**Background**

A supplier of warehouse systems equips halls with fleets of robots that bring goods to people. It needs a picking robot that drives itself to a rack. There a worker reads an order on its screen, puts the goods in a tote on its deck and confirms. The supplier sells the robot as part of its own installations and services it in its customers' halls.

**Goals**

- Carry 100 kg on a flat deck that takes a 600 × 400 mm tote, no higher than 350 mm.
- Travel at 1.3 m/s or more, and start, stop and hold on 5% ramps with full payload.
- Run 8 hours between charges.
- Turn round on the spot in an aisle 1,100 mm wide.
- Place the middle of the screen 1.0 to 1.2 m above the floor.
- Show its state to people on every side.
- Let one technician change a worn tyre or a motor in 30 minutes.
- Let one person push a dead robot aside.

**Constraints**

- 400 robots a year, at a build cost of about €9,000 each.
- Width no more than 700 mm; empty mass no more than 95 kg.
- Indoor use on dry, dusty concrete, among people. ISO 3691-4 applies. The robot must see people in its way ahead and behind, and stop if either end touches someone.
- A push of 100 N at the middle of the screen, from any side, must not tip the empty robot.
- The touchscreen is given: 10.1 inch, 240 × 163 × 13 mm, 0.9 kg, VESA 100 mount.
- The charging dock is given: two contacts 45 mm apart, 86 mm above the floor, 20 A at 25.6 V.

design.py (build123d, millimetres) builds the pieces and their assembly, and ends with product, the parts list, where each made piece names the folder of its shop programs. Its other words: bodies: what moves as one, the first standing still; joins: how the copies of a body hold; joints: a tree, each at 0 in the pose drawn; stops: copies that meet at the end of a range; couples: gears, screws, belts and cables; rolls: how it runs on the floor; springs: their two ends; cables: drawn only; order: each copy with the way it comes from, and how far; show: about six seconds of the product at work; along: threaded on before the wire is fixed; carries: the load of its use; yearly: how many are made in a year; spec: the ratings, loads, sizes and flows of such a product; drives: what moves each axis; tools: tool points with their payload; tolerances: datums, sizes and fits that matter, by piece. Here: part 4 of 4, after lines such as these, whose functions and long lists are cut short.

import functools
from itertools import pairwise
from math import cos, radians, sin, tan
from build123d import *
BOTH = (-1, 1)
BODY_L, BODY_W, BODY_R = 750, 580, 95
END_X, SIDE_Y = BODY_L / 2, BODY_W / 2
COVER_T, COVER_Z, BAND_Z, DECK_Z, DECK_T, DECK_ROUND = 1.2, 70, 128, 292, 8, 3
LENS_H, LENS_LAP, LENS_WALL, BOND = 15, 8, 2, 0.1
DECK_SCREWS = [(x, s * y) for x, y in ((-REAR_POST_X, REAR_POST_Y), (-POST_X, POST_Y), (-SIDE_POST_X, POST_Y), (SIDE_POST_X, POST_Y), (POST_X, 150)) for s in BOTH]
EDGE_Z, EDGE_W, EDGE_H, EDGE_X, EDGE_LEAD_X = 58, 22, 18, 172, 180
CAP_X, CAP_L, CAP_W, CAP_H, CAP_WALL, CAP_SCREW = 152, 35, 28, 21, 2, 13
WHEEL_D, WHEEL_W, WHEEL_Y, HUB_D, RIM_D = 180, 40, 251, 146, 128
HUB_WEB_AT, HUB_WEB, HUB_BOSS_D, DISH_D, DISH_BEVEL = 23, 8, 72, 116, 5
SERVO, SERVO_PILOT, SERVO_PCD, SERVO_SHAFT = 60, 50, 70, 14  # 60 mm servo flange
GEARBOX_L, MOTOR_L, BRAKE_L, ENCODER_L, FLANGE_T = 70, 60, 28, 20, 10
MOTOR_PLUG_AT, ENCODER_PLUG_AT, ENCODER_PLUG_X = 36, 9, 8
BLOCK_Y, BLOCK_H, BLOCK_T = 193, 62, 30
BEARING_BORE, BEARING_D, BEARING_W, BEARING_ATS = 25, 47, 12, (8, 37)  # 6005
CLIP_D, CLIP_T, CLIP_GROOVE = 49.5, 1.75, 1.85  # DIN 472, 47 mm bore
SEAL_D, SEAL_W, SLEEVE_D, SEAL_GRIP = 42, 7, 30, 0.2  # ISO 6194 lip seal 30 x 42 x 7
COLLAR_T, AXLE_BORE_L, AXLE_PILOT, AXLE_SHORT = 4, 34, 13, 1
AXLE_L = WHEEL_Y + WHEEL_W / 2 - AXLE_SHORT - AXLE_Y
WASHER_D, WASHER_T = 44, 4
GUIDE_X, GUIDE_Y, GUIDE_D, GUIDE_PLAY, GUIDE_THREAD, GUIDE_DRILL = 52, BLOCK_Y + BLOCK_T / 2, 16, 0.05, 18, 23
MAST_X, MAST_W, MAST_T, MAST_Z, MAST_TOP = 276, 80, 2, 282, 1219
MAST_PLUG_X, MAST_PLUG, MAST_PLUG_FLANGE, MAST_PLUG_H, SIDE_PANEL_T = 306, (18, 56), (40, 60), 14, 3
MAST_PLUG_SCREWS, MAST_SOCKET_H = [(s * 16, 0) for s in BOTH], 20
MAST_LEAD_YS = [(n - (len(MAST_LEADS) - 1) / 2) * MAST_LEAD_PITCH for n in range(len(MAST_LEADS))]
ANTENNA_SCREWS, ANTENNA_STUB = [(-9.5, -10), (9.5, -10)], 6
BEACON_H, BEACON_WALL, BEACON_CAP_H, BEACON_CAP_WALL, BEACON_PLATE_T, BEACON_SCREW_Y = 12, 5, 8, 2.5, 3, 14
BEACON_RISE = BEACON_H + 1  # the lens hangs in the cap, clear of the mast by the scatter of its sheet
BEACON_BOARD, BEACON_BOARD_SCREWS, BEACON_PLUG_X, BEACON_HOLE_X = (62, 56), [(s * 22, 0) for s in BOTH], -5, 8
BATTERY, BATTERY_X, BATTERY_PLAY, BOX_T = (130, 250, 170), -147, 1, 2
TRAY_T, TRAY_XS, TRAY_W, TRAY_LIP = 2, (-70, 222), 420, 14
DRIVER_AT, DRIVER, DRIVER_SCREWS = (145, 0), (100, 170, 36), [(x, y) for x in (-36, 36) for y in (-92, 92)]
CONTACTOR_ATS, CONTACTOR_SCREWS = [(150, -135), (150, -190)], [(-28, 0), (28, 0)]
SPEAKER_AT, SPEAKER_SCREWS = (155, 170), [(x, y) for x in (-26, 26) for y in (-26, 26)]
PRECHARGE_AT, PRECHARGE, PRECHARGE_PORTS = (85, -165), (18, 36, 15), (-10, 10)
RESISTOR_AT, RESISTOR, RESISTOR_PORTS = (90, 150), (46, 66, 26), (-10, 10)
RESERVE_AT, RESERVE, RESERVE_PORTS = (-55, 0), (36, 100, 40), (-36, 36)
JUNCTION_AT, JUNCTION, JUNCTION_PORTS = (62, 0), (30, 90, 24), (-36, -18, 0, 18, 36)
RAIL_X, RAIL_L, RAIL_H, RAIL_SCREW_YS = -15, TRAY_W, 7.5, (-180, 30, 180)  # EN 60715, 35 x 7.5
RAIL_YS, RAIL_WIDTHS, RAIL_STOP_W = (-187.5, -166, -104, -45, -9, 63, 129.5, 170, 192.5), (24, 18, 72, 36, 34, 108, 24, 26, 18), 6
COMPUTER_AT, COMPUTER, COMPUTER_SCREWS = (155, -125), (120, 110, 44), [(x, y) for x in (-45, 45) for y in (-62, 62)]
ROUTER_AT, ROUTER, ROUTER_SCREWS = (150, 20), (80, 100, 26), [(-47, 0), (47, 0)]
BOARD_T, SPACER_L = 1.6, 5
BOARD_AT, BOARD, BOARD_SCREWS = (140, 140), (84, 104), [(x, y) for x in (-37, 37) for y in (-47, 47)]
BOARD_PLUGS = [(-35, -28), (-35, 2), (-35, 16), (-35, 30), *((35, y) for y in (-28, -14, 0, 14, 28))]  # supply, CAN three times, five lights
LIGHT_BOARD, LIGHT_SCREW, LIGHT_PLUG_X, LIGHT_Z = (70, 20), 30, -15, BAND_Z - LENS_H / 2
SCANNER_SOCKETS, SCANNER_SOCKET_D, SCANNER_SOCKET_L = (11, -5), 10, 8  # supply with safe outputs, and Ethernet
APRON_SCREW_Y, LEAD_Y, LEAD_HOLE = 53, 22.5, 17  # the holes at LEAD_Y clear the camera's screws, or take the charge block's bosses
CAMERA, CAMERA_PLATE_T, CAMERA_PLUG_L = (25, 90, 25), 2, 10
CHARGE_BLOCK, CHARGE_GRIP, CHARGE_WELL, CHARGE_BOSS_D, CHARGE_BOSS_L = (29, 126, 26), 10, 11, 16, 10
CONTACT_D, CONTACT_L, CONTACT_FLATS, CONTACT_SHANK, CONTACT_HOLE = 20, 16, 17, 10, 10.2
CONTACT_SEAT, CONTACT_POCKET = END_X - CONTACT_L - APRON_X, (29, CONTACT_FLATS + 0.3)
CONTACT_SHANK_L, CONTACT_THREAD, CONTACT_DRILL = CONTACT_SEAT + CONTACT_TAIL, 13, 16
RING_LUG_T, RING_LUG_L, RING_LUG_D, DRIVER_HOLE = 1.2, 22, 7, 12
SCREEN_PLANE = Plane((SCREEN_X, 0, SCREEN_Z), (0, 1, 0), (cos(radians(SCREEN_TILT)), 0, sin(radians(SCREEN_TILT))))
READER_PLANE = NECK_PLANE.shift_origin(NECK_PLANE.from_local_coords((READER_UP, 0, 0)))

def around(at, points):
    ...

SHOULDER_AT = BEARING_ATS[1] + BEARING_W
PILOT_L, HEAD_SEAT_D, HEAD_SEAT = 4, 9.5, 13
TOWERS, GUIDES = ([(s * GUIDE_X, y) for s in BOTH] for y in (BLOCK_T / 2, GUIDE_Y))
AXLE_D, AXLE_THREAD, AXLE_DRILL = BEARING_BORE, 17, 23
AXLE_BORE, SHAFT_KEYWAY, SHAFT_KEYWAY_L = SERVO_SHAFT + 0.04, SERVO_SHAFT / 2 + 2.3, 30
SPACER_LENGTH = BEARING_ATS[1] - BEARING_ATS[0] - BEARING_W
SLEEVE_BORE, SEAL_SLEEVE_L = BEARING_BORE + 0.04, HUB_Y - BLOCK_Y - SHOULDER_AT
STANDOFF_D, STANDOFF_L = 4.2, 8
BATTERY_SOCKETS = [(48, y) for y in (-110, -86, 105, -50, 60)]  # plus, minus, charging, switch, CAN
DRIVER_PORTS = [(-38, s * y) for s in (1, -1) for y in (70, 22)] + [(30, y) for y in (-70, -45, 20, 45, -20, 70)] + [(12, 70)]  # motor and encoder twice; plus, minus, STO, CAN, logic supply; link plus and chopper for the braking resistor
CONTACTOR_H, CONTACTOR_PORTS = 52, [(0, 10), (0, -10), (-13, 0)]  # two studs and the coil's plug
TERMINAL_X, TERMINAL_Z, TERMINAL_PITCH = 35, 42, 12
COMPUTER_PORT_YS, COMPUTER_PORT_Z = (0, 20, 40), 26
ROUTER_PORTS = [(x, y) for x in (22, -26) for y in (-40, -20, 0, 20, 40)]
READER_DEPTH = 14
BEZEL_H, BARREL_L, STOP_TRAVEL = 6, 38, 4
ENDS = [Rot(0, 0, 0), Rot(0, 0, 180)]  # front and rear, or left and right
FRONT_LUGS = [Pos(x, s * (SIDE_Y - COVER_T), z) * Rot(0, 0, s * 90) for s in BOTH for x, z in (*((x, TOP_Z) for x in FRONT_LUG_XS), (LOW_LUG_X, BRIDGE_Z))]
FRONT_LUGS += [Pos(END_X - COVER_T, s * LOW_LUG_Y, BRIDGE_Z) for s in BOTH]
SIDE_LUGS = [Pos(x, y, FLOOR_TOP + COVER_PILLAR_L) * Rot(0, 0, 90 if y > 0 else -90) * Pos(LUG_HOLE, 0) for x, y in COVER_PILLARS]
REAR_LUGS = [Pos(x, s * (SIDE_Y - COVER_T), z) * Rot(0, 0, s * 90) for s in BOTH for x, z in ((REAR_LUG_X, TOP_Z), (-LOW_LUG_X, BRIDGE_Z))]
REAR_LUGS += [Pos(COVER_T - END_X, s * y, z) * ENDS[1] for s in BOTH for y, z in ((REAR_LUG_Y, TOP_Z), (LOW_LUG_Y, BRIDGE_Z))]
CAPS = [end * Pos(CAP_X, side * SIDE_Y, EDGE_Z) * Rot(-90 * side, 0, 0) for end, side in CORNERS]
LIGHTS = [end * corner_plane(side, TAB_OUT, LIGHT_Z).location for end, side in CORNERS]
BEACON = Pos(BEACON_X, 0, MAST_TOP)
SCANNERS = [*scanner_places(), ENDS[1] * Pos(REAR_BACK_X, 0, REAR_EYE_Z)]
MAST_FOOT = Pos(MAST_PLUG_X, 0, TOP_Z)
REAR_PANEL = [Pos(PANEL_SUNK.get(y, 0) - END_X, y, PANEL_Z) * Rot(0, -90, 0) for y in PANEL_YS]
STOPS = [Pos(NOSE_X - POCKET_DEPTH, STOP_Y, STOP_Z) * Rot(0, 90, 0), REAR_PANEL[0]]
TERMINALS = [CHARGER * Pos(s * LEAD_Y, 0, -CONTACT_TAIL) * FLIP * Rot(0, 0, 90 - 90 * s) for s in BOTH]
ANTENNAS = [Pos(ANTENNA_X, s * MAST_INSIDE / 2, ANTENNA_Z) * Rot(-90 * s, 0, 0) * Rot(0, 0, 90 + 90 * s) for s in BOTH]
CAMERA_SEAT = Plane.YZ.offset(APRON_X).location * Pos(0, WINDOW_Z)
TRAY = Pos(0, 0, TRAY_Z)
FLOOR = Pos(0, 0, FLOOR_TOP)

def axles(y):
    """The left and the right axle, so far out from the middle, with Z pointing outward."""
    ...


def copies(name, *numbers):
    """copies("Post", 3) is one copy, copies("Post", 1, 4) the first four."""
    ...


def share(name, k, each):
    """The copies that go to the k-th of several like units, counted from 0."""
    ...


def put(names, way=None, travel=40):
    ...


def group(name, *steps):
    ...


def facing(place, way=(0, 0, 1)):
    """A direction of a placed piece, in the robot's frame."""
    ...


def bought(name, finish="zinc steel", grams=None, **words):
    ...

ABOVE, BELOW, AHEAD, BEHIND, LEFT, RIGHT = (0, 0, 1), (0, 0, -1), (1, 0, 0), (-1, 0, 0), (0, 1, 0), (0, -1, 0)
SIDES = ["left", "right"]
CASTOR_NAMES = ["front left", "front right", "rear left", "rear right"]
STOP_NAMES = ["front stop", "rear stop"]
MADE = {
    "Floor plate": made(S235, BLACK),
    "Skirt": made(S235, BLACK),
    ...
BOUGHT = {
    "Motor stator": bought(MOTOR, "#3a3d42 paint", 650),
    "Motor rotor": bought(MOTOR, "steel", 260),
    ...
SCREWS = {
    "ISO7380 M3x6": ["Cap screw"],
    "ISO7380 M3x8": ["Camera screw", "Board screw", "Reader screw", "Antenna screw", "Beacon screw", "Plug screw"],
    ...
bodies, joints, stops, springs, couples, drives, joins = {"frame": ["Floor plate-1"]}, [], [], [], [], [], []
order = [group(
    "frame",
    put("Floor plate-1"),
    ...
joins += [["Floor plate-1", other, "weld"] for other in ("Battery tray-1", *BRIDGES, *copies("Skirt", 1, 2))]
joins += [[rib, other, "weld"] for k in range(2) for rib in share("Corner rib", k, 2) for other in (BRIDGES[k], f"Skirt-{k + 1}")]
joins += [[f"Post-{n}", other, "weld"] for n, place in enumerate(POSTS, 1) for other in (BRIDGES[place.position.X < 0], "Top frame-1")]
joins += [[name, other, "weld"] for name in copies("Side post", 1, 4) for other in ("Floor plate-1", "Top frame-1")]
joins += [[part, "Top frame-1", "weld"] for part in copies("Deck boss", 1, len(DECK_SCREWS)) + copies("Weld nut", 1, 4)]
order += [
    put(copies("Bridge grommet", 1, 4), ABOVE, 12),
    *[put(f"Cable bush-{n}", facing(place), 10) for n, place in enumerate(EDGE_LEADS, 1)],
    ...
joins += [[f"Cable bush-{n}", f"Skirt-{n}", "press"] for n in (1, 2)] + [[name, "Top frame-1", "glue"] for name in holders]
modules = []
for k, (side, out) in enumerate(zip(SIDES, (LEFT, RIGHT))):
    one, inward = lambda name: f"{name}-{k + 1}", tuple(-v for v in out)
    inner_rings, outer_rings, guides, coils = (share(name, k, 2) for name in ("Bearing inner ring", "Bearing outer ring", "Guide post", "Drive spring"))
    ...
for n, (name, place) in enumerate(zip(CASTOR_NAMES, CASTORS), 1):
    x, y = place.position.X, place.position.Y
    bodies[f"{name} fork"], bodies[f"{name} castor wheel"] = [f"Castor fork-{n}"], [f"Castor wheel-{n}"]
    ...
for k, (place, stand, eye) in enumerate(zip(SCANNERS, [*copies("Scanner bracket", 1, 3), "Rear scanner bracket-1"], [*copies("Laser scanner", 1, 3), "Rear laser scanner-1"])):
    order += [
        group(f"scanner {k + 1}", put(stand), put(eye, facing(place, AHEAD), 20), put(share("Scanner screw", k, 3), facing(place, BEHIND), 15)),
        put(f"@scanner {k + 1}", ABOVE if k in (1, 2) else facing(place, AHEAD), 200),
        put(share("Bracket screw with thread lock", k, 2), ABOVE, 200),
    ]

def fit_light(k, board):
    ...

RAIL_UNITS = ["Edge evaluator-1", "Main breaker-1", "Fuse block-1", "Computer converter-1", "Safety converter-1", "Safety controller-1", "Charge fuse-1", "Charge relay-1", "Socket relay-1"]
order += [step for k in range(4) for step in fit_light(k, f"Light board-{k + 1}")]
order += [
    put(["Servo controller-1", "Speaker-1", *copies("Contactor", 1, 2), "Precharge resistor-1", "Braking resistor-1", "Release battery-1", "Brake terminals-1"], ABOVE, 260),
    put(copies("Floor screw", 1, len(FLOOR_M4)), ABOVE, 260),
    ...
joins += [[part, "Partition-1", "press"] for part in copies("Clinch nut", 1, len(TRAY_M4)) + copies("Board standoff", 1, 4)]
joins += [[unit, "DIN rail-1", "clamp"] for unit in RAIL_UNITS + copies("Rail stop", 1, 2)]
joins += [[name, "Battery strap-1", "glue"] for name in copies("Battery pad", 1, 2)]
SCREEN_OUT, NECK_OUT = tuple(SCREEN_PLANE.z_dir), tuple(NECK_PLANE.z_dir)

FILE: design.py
order += [
    group(
        "mast",
        put("Mast channel-1"),
        put(copies("Mast cheek", 1, 2), AHEAD, 100),
        put(copies("Mast side panel", 1, 2), AHEAD, 120),
        put("Mast top plate-1", ABOVE, 15),
        put(["Mast front-1", "Mast brow-1"], AHEAD, 80),
        group("screen bracket", put("Screen bracket-1"), put("Chin nut-1", LEFT, 15), put("Chin nut-2", RIGHT, 15)),
        put("@screen bracket", AHEAD, 50),
        put("Mast flange-1", BELOW, 20),
        {"put": ["Code reader-1"], "path": [[round(-4 * v, 2) for v in NECK_OUT], [0, 0, 40], [90, 0, 0]]},
        put(copies("Reader screw", 1, 4), NECK_OUT, 15),
        put("Chin-1", AHEAD),
        put("Chin screw-1", RIGHT, 15),
        put("Chin screw-2", LEFT, 15),
        put(["Touchscreen-1", "Display glass-1"], SCREEN_OUT),
        put(copies("Screen screw", 1, 4), tuple(-SCREEN_PLANE.z_dir), 15),
        *[step for k, way in enumerate((RIGHT, LEFT)) for step in (put(f"Antenna-{k + 1}", way, 15), put(share("Antenna screw", k, 2), way, 15))],
        put("Cable bush-3", ABOVE, 10),
        *fit_light(4, "Beacon board-1"),
        group("beacon", put("Beacon cap-1"), put("Beacon lens-1", BELOW, 20)),
        put("@beacon", ABOVE, 25),
        put(copies("Beacon screw", 1, 2), ABOVE, 35),
        put("Mast plug-1", BELOW, 30),
        put(copies("Plug screw", 1, 2), BELOW, 25),
    ),
    put("@mast", ABOVE),
    put(copies("Mast bolt", 1, 4), ABOVE, 30),
    {"put": ["Mast socket-1"], "path": [[0, 0, -12], [-110, 0, 0], [0, 0, 120]]},
]
joins += [[part, "Mast channel-1", "weld"] for part in ("Mast front-1", "Mast top plate-1", "Mast flange-1", *copies("Mast cheek", 1, 2), *copies("Mast side panel", 1, 2))]
joins += [[part, f"Mast cheek-{n}", "weld"] for n in (1, 2) for part in ("Mast brow-1", "Screen bracket-1", f"Mast side panel-{n}")]
joins += [["Mast front-1", "Mast flange-1", "weld"], ["Beacon lens-1", "Beacon cap-1", "glue"], ["Cable bush-3", "Mast top plate-1", "press"], ["Mast socket-1", "Mast plug-1", "snap"]]
joins += [[name, "Screen bracket-1", "press"] for name in copies("Chin nut", 1, 2)]

side_lugs, side_screws = (copies(name, len(FRONT_LUGS + REAR_LUGS) + 1, len(FRONT_LUGS + REAR_LUGS + SIDE_LUGS)) for name in ("Cover lug", "Cover screw"))
for k, (cover, lugs) in enumerate((("Front cover-1", FRONT_LUGS), ("Rear cover-1", REAR_LUGS))):
    outward, inward = (AHEAD, BEHIND) if k == 0 else (BEHIND, AHEAD)
    steps = [put(cover), *[put(name, facing(place, BEHIND), 30) for name, place in zip(share("Cover lug", k, 8), lugs)]]
    if k == 0:
        steps += [put("Cover doubler-1", LEFT, 30), put("Cover doubler-2", RIGHT, 30), *[put(name, facing(place, BEHIND), 30) for name, place in zip(side_lugs, SIDE_LUGS)]]
    steps += [put(name, facing(ENDS[k] * Rot(0, 0, 45 * s), BEHIND), 30) for name, s in zip(share("Corner lens", k, 2), BOTH)]
    if k == 0:
        steps += [put("Camera window-1", inward, 20)]
    else:
        steps.insert(1, put("Panel stiffener-1", inward, 240))
        steps += [put(["Emergency stop-2", "Stop mushroom-2"], outward, 50), put(["Reset button-1", "Brake release switch-1", "Charge socket-1"], outward, 50), put("Power switch-1", inward, 50)]
        steps += [put(["Panel nut-2", *copies("Panel nut", 4, 6)], inward, 50), put(["Panel nut-3", "Socket cap-1"], outward, 25)]
    way_in = put("@rear cover", BEHIND, 560) if k else {"put": ["@front cover"], "path": [[0, 0, 230], [560, 0, 0]]}
    order += [group(cover[:-2].lower(), *steps), way_in, put(share("Cover screw", k, 8) + ([] if k else side_screws), ABOVE, 220)]
    joins += [[name, cover, "weld"] for name in share("Cover lug", k, 8) + ["Panel stiffener-1"] * k]  # spot welds, made before the coat
    joins += [[name, cover, "glue"] for name in share("Corner lens", k, 2)] + [[f"Contact edge-{k + 1}", f"Skirt-{k + 1}", "glue"]]
    bodies[STOP_NAMES[k]] = [f"Stop mushroom-{k + 1}"]
    joints += [{"name": STOP_NAMES[k], "type": "slide", "on": "frame", "moves": STOP_NAMES[k], "at": list(STOPS[k].position), "axis": inward, "range": [0, STOP_TRAVEL]}]  # it latches, and a twist frees it
joins += [[name, "Front cover-1", "weld"] for name in copies("Cover doubler", 1, 2)] + [[name, f"Cover doubler-{n // 2 + 1}", "weld"] for n, name in enumerate(side_lugs)]  # spot welds
joins += [["Camera window-1", "Front cover-1", "glue"], ["Deck mat-1", "Deck-1", "rests"], ["Socket cap-1", "Charge socket-1", "press"]]
joins += [[name, "Nose-1", "press"] for name in copies("Nose insert", 1, 4)]  # knurled, and melted in hot
order += [
    group(
        "nose",
        put("Nose-1"),
        *[put(copies(f"Nose {part}", 1, count), BEHIND, 20) for part, count in (("insert", 4), ("hanger", 2), ("washer", 4), ("screw", 4))],
        put(["Emergency stop-1", "Stop mushroom-1"], AHEAD, 70),
        put("Panel nut-1", BEHIND, 50),
    ),
    put("@nose", AHEAD, 280),
    put(copies("Hanger screw", 1, 2), ABOVE),
    put("Contact edge-1", AHEAD, 230),
    put("Contact edge-2", BEHIND, 230),
    *[step for n, place in enumerate(CAPS, 1) for step in (put(f"Bumper cap-{n}", facing(place), 30), put(f"Cap screw-{n}", facing(place), 30))],
    *modules,  # the robot is on stands; each module is plugged in as it is offered up
    {"put": ["Deck-1"], "path": [[-110, 0, 0], [0, 0, 60]]},
    put(copies("Deck screw", 1, len(DECK_SCREWS)), ABOVE, 25),
    put("Deck mat-1", ABOVE, 10),
]

# Cables
#
# Supply rails
#   25.6 V, 32 A    battery, power switch (a lockable isolator, outside), main breaker, fuse block; from there through both contactors
#                   to the servo controller, on 6 mm2 cores;
#                   a 10 ohm resistor across the second contactor charges the controller's link for 0.2 s before that one closes
#   25.6 V, 0.3 A   fuse block to the servo controller's logic, which stays alive when the contactors open
#   25.6 V, 0.3 A   fuse block to the interface board, which makes its own 3.3 V
#   25.6 V, 0.1 A   fuse block to the release battery's charger
#   24 V, 2.5 A     safety converter to the safety controller, which feeds the scanners, the edge evaluator and the coils of brakes, contactors and charge relay
#   12 V, 5 A       computer converter to computer, router and screen
#   5 V, 0.6 A      the computer's USB to depth camera and code reader
#   charging, 20 A  dock contacts through the charge relay, and the socket through the socket relay, each by a 25 A fuse to the battery's
#                   protection circuit, which the power switch's auxiliary contact also wakes; the contacts are dead until the rear scanner
#                   finds the robot at its dock's marker, and the socket until the charger feeds its relay's coil by the pilot pin
# Drivers and inputs
#   each motor (11 A, 33 A peak) and encoder: its axis of the servo controller, on a cable each, looped so that the module can be
#   lowered 90 mm, which brings its plugs out under the floor plate;
#   above 30 V that controller's chopper leads the braking current from the link's plus through the braking resistor and back, on two 6 mm2 cores
#   each brake (24 V, 0.3 A): a two-pole safe output of the safety controller, through the brake terminals and the key switch's resting contacts;
#   the key changes the coils over to the release battery, so that a dead robot can be pushed, and its break contact bars driving
#   each encoder's second socket: the safety controller's speed monitor, which picks the scanners' fields by speed and direction,
#   and holds reversing to 0.3 m/s. Where no field leads the way it holds the bumper to 0.08 m/s: in docking, and in turns under 1 m radius
#   (0.24 rad/s), which swing the tail out beside the flanks. Loaded, with 55 ms of delay, the robot then stops in 8.1 of the edges' 11 mm, even downhill
#   scanners: two-channel inputs of the safety controller; the motors ramp down at 0.7 m/s2 under its watch, then STO and brakes follow (SS1)
#   contact edges: the edge evaluator, which watches their 8k2 resistors, and opens both its contacts on a short (a hit) or a broken wire
#   stop buttons, edge evaluator, reset and the charge socket's break contacts: two-channel inputs too; a stop, or a plug in the socket,
#   takes away STO, opens both contactors and cuts the brakes' coils at once
#   lights: five MOSFETs on the interface board; speaker: the computer; battery, servo controller and computer meet on that board's CAN bus
#   scanners' range data, screen, safety controller and computer: Ethernet from the router, whose two antennas stand on the mast
# The mast's leads end in a plug at its foot. The rear leads pass beside the battery, which lifts out once its own are unplugged
# Between grommets and holders the cables are tied into looms and to the posts; the ties and the plugs' shells are not drawn

def cable(d, colour, start, runs, end, rides="frame"):
    """Straight runs joined by bends: x40 runs to that X, a bare letter to the end's own, and x,y both at once. A slanted lead starts with two points."""
    corners = [Vector(p) for p in (start if isinstance(start, list) else [start])]
    for run in runs.split():
        point = list(corners[-1])
        for word in run.split(","):
            axis = "xyz".index(word[0])
            point[axis] = float(word[1:] or tuple(end)[axis])
        corners.append(Vector(point))
    corners.append(Vector(end))
    ways = [(b - a).normalized() for a, b in pairwise(corners)]
    through = [(corners[0], ways[0])]
    for corner, (into, out) in zip(corners[1:], pairwise(ways)):
        back = BEND * d * tan(radians(into.get_angle(out)) / 2)
        through += [(corner - into * back, into), (corner + out * back, out)]
    through.append((corners[-1], ways[-1]))
    return {"d": d, "finish": f"{colour} plastic", "through": [on(rides if n < 3 else "frame", *p) for n, p in enumerate(through)]}  # the first bend may ride on a drive block


def on(body, point, way):
    return [body, [round(v, 2) for v in point], [round(v, 3) for v in way]]


def at(place, *point):
    return (place * Pos(*point)).position


def unit_ports(place, size, ports):
    return [at(FLOOR * Pos(*place), 0, y, size[2] + 4) for y in ports]


def terminals(unit, side):
    """The rear (-1) or the front (1) terminals of a unit on the rail, from right to left."""
    count = RAIL_WIDTHS[unit] // TERMINAL_PITCH
    return [at(TRAY, RAIL_X + side * TERMINAL_X, RAIL_YS[unit] + (n - (count - 1) / 2) * TERMINAL_PITCH, TERMINAL_Z + 3) for n in range(count)]


BEND = 3.3  # radius, in diameters
EVALUATOR, BREAKER, FUSES, TWELVE, SAFE_SUPPLY, SAFETY, CHARGE_FUSE, CHARGE_RELAY, SOCKET_RELAY = ([terminals(unit, side) for side in BOTH] for unit in range(len(RAIL_UNITS)))
PACK = [at(FLOOR, BATTERY_X + x, y, BOX_T + BATTERY[2] + 6) for x, y in BATTERY_SOCKETS]
DRIVE = [at(FLOOR, x, y, DRIVER[2] + 8) for x, y in around(DRIVER_AT, DRIVER_PORTS)]
RELAYS = [[at(FLOOR, x, y, CONTACTOR_H + 8) for x, y in around(place, CONTACTOR_PORTS)] for place in CONTACTOR_ATS]
STUDS = [stud - (4, 0, 4) for stud in RELAYS[1][:2]]
INRUSH, CHOPPER = unit_ports(PRECHARGE_AT, PRECHARGE, PRECHARGE_PORTS), unit_ports(RESISTOR_AT, RESISTOR, RESISTOR_PORTS)
STANDBY, BRAKES = unit_ports(RESERVE_AT, RESERVE, RESERVE_PORTS), unit_ports(JUNCTION_AT, JUNCTION, JUNCTION_PORTS)
MOTORS = [place * Pos(0, -SERVO / 2 - 10) for place in axles(BLOCK_Y - GEARBOX_L)]
ENCODERS = [[at(place, 0, 0, -MOTOR_L - BRAKE_L - ENCODER_PLUG_AT) + (s * ENCODER_PLUG_X, 0, 0) for s in BOTH] for place in MOTORS]
PC = [[at(TRAY * Pos(*COMPUTER_AT), side * (COMPUTER[0] / 2 + 3), y, COMPUTER_PORT_Z) for y in COMPUTER_PORT_YS] for side in BOTH]
LAN = [at(TRAY, x, y, ROUTER[2] + 3) for x, y in around(ROUTER_AT, ROUTER_PORTS)]
PLUGS = [at(TRAY, x, y, STANDOFF_L - TRAY_T + BOARD_T) for x, y in around(BOARD_AT, BOARD_PLUGS)]
LAMPS = [at(place, LIGHT_PLUG_X, LIGHT_BOARD[1] / 2 - 1, SPACER_L + BOARD_T + 1.5) for place in LIGHTS]
BEACON_PLUG = at(BEACON, BEACON_PLUG_X, 0, SPACER_L + BOARD_T + 1.5)
PANEL = [at(place, 0, 0, -BARREL_L) for place in (STOPS[0], *REAR_PANEL)]
ISOLATOR, INTERLOCK = [at(REAR_PANEL[2], -10, s * 11, -BARREL_L) for s in (1, -1)], at(REAR_PANEL[4], -7, 0, -BARREL_L)
EDGES = [at(end, EDGE_LEAD_X, -SIDE_Y - BOND, EDGE_Z) for end in ENDS]
EYES = [[[at(place, -out, 0, z) for out in (SCANNER_SOCKET_L, lead)] for z, lead in zip(SCANNER_SOCKETS, (24, 36))] for place in SCANNERS]
DOCK = [at(place, RING_LUG_L, 0, RING_LUG_D / 2 + 0.2) for place in TERMINALS]
IN_MAST = [at(MAST_FOOT, 0, y, MAST_PLUG_H) for y in MAST_LEAD_YS]
TO_MAST = [at(MAST_FOOT, -MAST_PLUG[0] / 2 - 2, y, -MAST_PLUG_H - MAST_SOCKET_H / 2) for y in MAST_LEAD_YS]
SCREEN_PLUGS = [[at(SCREEN_PLANE.location, MAST_LEAD_YS[n], 0, -out) for out in (8, 70)] for n in (1, 4)]
READER = [at(READER_PLANE.location, -out, -MAST_LEAD_YS[3], -MAST_T - READER_DEPTH / 2) for out in (23, 44.8)]
AERIALS = [at(place, 0, 0, -ANTENNA_STUB) for place in ANTENNAS]
CAMERA_PLUG, SPEAKER_PLUG = at(CAMERA_SEAT, 0, 0, CAMERA_PLATE_T - CAMERA_PLUG_L), at(FLOOR, *SPEAKER_AT, 35)
RED, BLUE, YELLOW, GREEN, GREY, VIOLET, ORANGE = "#c0281e", "#1c2a5a", "#e8c020", "#2e8b57", "#707478", "#6a3d9a", "#e87818"

cables = [
    # battery to drives
    cable(5, RED, ISOLATOR[0], "x-160 z250 x,y", PACK[0]),
    cable(5, RED, ISOLATOR[1], "x-90 z249 x,y", BREAKER[0][0]),
    cable(5, RED, BREAKER[1][0], "z256 y", FUSES[1][1]),
    cable(5, BLUE, PACK[1], "z245 x,y", FUSES[0][0]),
    cable(5, RED, FUSES[1][0], "z244 x62 y-80 z186 y-116 z140 y-162 x y", RELAYS[0][0]),
    cable(5, RED, RELAYS[0][1], "z125 y", RELAYS[1][0]),
    cable(5, RED, RELAYS[1][1], "z127 x,y", DRIVE[4]),
    cable(5, BLUE, FUSES[1][2], "z252 x56 y-146 z170 x y", DRIVE[5]),
    cable(3, RED, STUDS[0], "x130 x,y", INRUSH[1]),
    cable(3, RED, STUDS[1], "x130 x,y", INRUSH[0]),
    cable(5, RED, CHOPPER[1], "z114 x y", DRIVE[9]),
    cable(5, BLUE, CHOPPER[0], "z114 x y", DRIVE[10]),
    # charging and power switch
    cable(5, RED, DOCK[1], "y74 x-260 z210 x-220 y z246 x", CHARGE_RELAY[0][0]),
    cable(5, RED, CHARGE_RELAY[1][1], "z248 y", CHARGE_FUSE[1][1]),
    cable(5, BLUE, DOCK[0], "y-68 x-254 z232 y172 z268 x y", CHARGE_FUSE[1][0]),
    cable(7, GREY, PANEL[5], "x-325 x-290,z260 x-236 y212 x-12 x,y", SOCKET_RELAY[1][0]),
    cable(7, GREY, SOCKET_RELAY[0][0], "z259 y", CHARGE_FUSE[0][1]),
    cable(7, GREY, CHARGE_FUSE[0][0], "z252 x,y", PACK[2]),
    cable(3, YELLOW, SAFETY[1][7], "z238 x44 y x", CHARGE_RELAY[1][0]),
    cable(4, GREY, PANEL[3], "x-314 x-286,z260 x y", PACK[3]),
    # small supplies
    cable(4, RED, FUSES[0][5], "z240 y", TWELVE[0][2]),
    cable(4, RED, FUSES[0][4], "z251 y", SAFE_SUPPLY[0][0]),
    cable(4, RED, FUSES[1][3], "z250 x62 y-140 z168 x148 y x", DRIVE[8]),
    cable(4, RED, FUSES[1][5], "z254 y-38 z226 x y", PLUGS[0]),
    cable(3, RED, FUSES[0][3], "z240 x-74 z112 x-35 y x", STANDBY[0]),
    cable(4, RED, TWELVE[1][0], "z240 x76 z y", PC[0][2]),
    cable(4, RED, TWELVE[1][2], "z239 x,y", LAN[5]),
    cable(4, RED, SAFE_SUPPLY[1][0], "z239 y", SAFETY[1][0]),
    cable(4, RED, TO_MAST[1], "x48 y x", TWELVE[1][1]),
    # stop circuit
    cable(4, YELLOW, PANEL[0], "x299 x281,z260 x98 z224 y z252 x", SAFETY[1][5]),
    cable(4, YELLOW, PANEL[1], "x-309 x-286,z260 x-220 z232 y160 z268 x y", SAFETY[0][1]),
    cable(4, YELLOW, PANEL[2], "x-325 x-290,z260 x-220 z226 y-160 z254 x-22 y x", SAFETY[0][2]),
    cable(3, YELLOW, EDGES[0], "y-220 z204 x50 z240 x,y", EVALUATOR[1][0]),
    cable(3, YELLOW, EDGES[1], "y232 z120 x-226 y x-110 z240 x", EVALUATOR[0][0]),
    cable(4, YELLOW, EVALUATOR[1][1], "z282 y", SAFETY[1][4]),
    cable(3, YELLOW, INTERLOCK, "x-280 y186 x-140 z240 y150 x-74 y x", SAFETY[0][8]),
    cable(3, YELLOW, RELAYS[0][2], "z168 x68 y-108 z260 y x", SAFETY[0][3]),
    cable(3, YELLOW, RELAYS[1][2], "z172 y-152 x60 z248 x-26 y x", SAFETY[0][0]),
    cable(4, YELLOW, DRIVE[6], "z162 x120 y x60 z244 x", SAFETY[1][8]),
    cable(4, YELLOW, EYES[0][0][0], "x248 y z242 x", SAFETY[1][3]),
    cable(4, YELLOW, EYES[1][0], "z262 x y", SAFETY[1][1]),
    cable(4, YELLOW, EYES[2][0], "z264 y x", SAFETY[1][6]),
    cable(4, YELLOW, EYES[3][0][0], "x-232 y160 z276 x-22 y z248 x", SAFETY[0][7]),
    cable(4, YELLOW, ENCODERS[0][0], "z143.5 x-45 z170 x60 z210 x88 z258 y x", SAFETY[0][5], "left block"),
    cable(4, YELLOW, ENCODERS[1][0], "z143.5 x-45 z170 x60 z210 x88 y69 z250 x0 x,y", SAFETY[0][4], "right block"),
    # brakes
    cable(4, YELLOW, BRAKES[3], "z116 x90 y140 x54 z258 x y", SAFETY[0][6]),
    cable(4, YELLOW, PANEL[4], "x-325 x-290,z260 x-226 y160 z136 x72 y28 x,y", BRAKES[2]),
    cable(3, RED, STANDBY[1], "z126 y-8 x26 x46,y x", BRAKES[1]),
    # CAN
    cable(4, VIOLET, PACK[4], "z252 y x", PLUGS[3]),
    cable(4, VIOLET, DRIVE[7], "z168 y108 x66 z208 y x", PLUGS[2]),
    cable(4, VIOLET, PC[0][1], "x76 z232 x y", PLUGS[1]),
    # Ethernet and antennas
    cable(5, GREEN, TO_MAST[4], "x208 y56 x y", LAN[2]),

    cable(5, GREEN, PC[1][2], "x240 z240 y x", LAN[1]),
    cable(5, GREEN, SAFETY[1][2], "z244 x100 x,y", LAN[7]),
    cable(5, GREEN, EYES[0][1][0], "x216 z232 y x", LAN[3]),
    cable(5, GREEN, EYES[1][1], "z240 x y", LAN[6]),
    cable(5, GREEN, EYES[2][1], "z232 x y", LAN[9]),
    cable(5, GREEN, EYES[3][1][0], "x-220 y176 z250 x y", LAN[8]),
    cable(3, GREY, TO_MAST[0], "x", LAN[0]),
    cable(3, GREY, TO_MAST[5], "x214 y z224 x", LAN[4]),
    # camera, code reader and speaker
    cable(4, GREY, CAMERA_PLUG, "x250 y-28 z y", PC[1][0]),
    cable(4, GREY, TO_MAST[3], "x244 z y", PC[1][1]),
    cable(3, GREY, SPEAKER_PLUG, "z156 y108 x56 z y", PC[0][0]),
    # lights
    cable(3, GREY, LAMPS[0], "z154 y-222 x232 z182 y z206 x", PLUGS[4]),
    cable(3, GREY, TO_MAST[2], "x152 y x", PLUGS[5]),
    cable(3, GREY, LAMPS[1], "z152 x286 z206 y x", PLUGS[6]),
    cable(3, GREY, LAMPS[3], "z214 x-295,y-213 x44 y x", PLUGS[7]),
    cable(3, GREY, LAMPS[2], "z206 y220 x y", PLUGS[8]),
    # inside the mast
    cable(3, GREY, AERIALS[0], "x,y", IN_MAST[0]),
    cable(4, RED, SCREEN_PLUGS[0], "", IN_MAST[1]),
    cable(3, GREY, BEACON_PLUG, "x326.5 z1180 x,y", IN_MAST[2]),
    cable(4, GREY, READER, "", IN_MAST[3]),
    cable(5, GREEN, SCREEN_PLUGS[1], "", IN_MAST[4]),
    cable(3, GREY, AERIALS[1], "x,y", IN_MAST[5]),
]

for k, side in enumerate(SIDES):
    slider, power, brake = f"{side} block", at(MOTORS[k], 0, 0, -MOTOR_PLUG_AT), at(MOTORS[k], 0, 0, -MOTOR_L - BRAKE_L / 2)
    cables += [
        cable(7, ORANGE, power, "z161 x,y", DRIVE[2 * k], slider),
        cable(4, YELLOW, brake, "z150 x,y", BRAKES[k - 1], slider),
        cable(5, GREEN, ENCODERS[k][1], "z153 x,y", DRIVE[2 * k + 1], slider),
    ]

product = {
    "name": "Warehouse picking mobile robot",
    "yearly": 400,
    "pieces": {
        **{name: {"folder": name.lower().replace(" ", "_"), **words} for name, words in MADE.items()},
        **BOUGHT,
        **{name: bought(size, "blackened steel") for size, names in SCREWS.items() for name in names},
    },
    "bodies": bodies,
    "joins": joins,
    "joints": joints,
    "stops": stops,
    "springs": springs,
    "couples": couples,
    "drives": drives,
    "tools": [{"on": "Deck-1", "at": [-30, 0, DECK_Z + DECK_T], "payload_kg": 100}],
    "carries": [{"on": ["Deck-1"], "newtons": 1000}],
    "rolls": {"along": AHEAD, "wheels": [[f"{side} drive", f"Tyre-{n}"] for n, side in enumerate(SIDES, 1)] + [[f"{name} castor", f"Castor wheel-{n}"] for n, name in enumerate(CASTOR_NAMES, 1)]},
    "cables": cables,
    "order": order,
    "show": [
        {"move": {"roll": 600}, "seconds": 2},
        {"light": True, "seconds": 1},
        {"move": {f"{name} swivel": 180 for name in CASTOR_NAMES}, "seconds": 1},
        {"move": {"roll": 0}, "seconds": 2},
    ],
    "tolerances": {
        "Drive block": {
            "general": "ISO 2768-mK",
            "datums": [[SERVO / 2, 0, 0], [BEARING_D / 2, SHOULDER_AT - BEARING_W / 2, 0]],
            "features": [{"at": [BEARING_D / 2, SHOULDER_AT - BEARING_W / 2, 0], "size": "H7", "ra": 1.6}, {"at": [SERVO_PILOT / 2, PILOT_L / 2, 0], "size": "H7", "position": 0.03},
                         *({"at": [x, y, 0], "size": "H7", "position": 0.1} for x, y in TOWERS),
                         *({"at": [r / 2, y, 0], "place": 0.04} for r, y in ((BEARING_D - 2, SHOULDER_AT), (CLIP_D - 1, BEARING_ATS[1] - CLIP_GROOVE)))],
        },
        "Axle": {"general": "ISO 2768-mK", "datums": [[0, SLEEVE_D / 2 - 1, COLLAR_T], [0, AXLE_D / 2, AXLE_L / 2]],
                 "features": [{"at": [0, AXLE_D / 2, AXLE_L / 2], "size": "js6", "ra": 0.8}, {"at": [0, AXLE_BORE / 2, AXLE_BORE_L / 2], "size": "js7", "position": 0.01},
                              {"at": [0, AXLE_D / 2 - 3, AXLE_L], "place": 0.1}]},
        **{name: {"datums": [[SLEEVE_D / 2 - 1, 0, 0]], "features": [{"at": [SLEEVE_D / 2 - 1, 0, length], "place": 0.1}]} for name, length in (("Inner spacer", SPACER_LENGTH), ("Seal sleeve", SEAL_SLEEVE_L))},
        "Wheel hub": {"datums": [[0, WASHER_D / 2, HUB_WEB_AT]], "features": [{"at": [0, WASHER_D / 2, WHEEL_W], "place": 0.1}]},
        "Guide post": {"features": [{"at": [(GUIDE_D - GUIDE_PLAY) / 2, 0, 0], "size": "h6", "ra": 0.4}]},
        "Charge contact": {"datums": [[CONTACT_D / 2 - 2, 0, CONTACT_SHANK_L]], "features": [{"at": [CONTACT_SHANK / 2 - 1, 0, 0], "place": 0.1}]},
        "Charge block": {"datums": [[LEAD_Y + CONTACT_D / 2 - 2, 0, CONTACT_SEAT]], "features": [{"at": [s * LEAD_Y, CHARGE_BOSS_D / 2 - 1.5, -CHARGE_BOSS_L], "place": 0.1} for s in BOTH]},
    },
    "spec": {
        "size": [None, BODY_W + 2 * CAP_H, MAST_TOP + BEACON_RISE + BEACON_CAP_H],
        "grams": 75000,
        "volts": 25.6,
        "watts": 120,
        "run_hours": 8,
        "mates": [["Screen bracket-1", "VESA 100"]],
    },
}
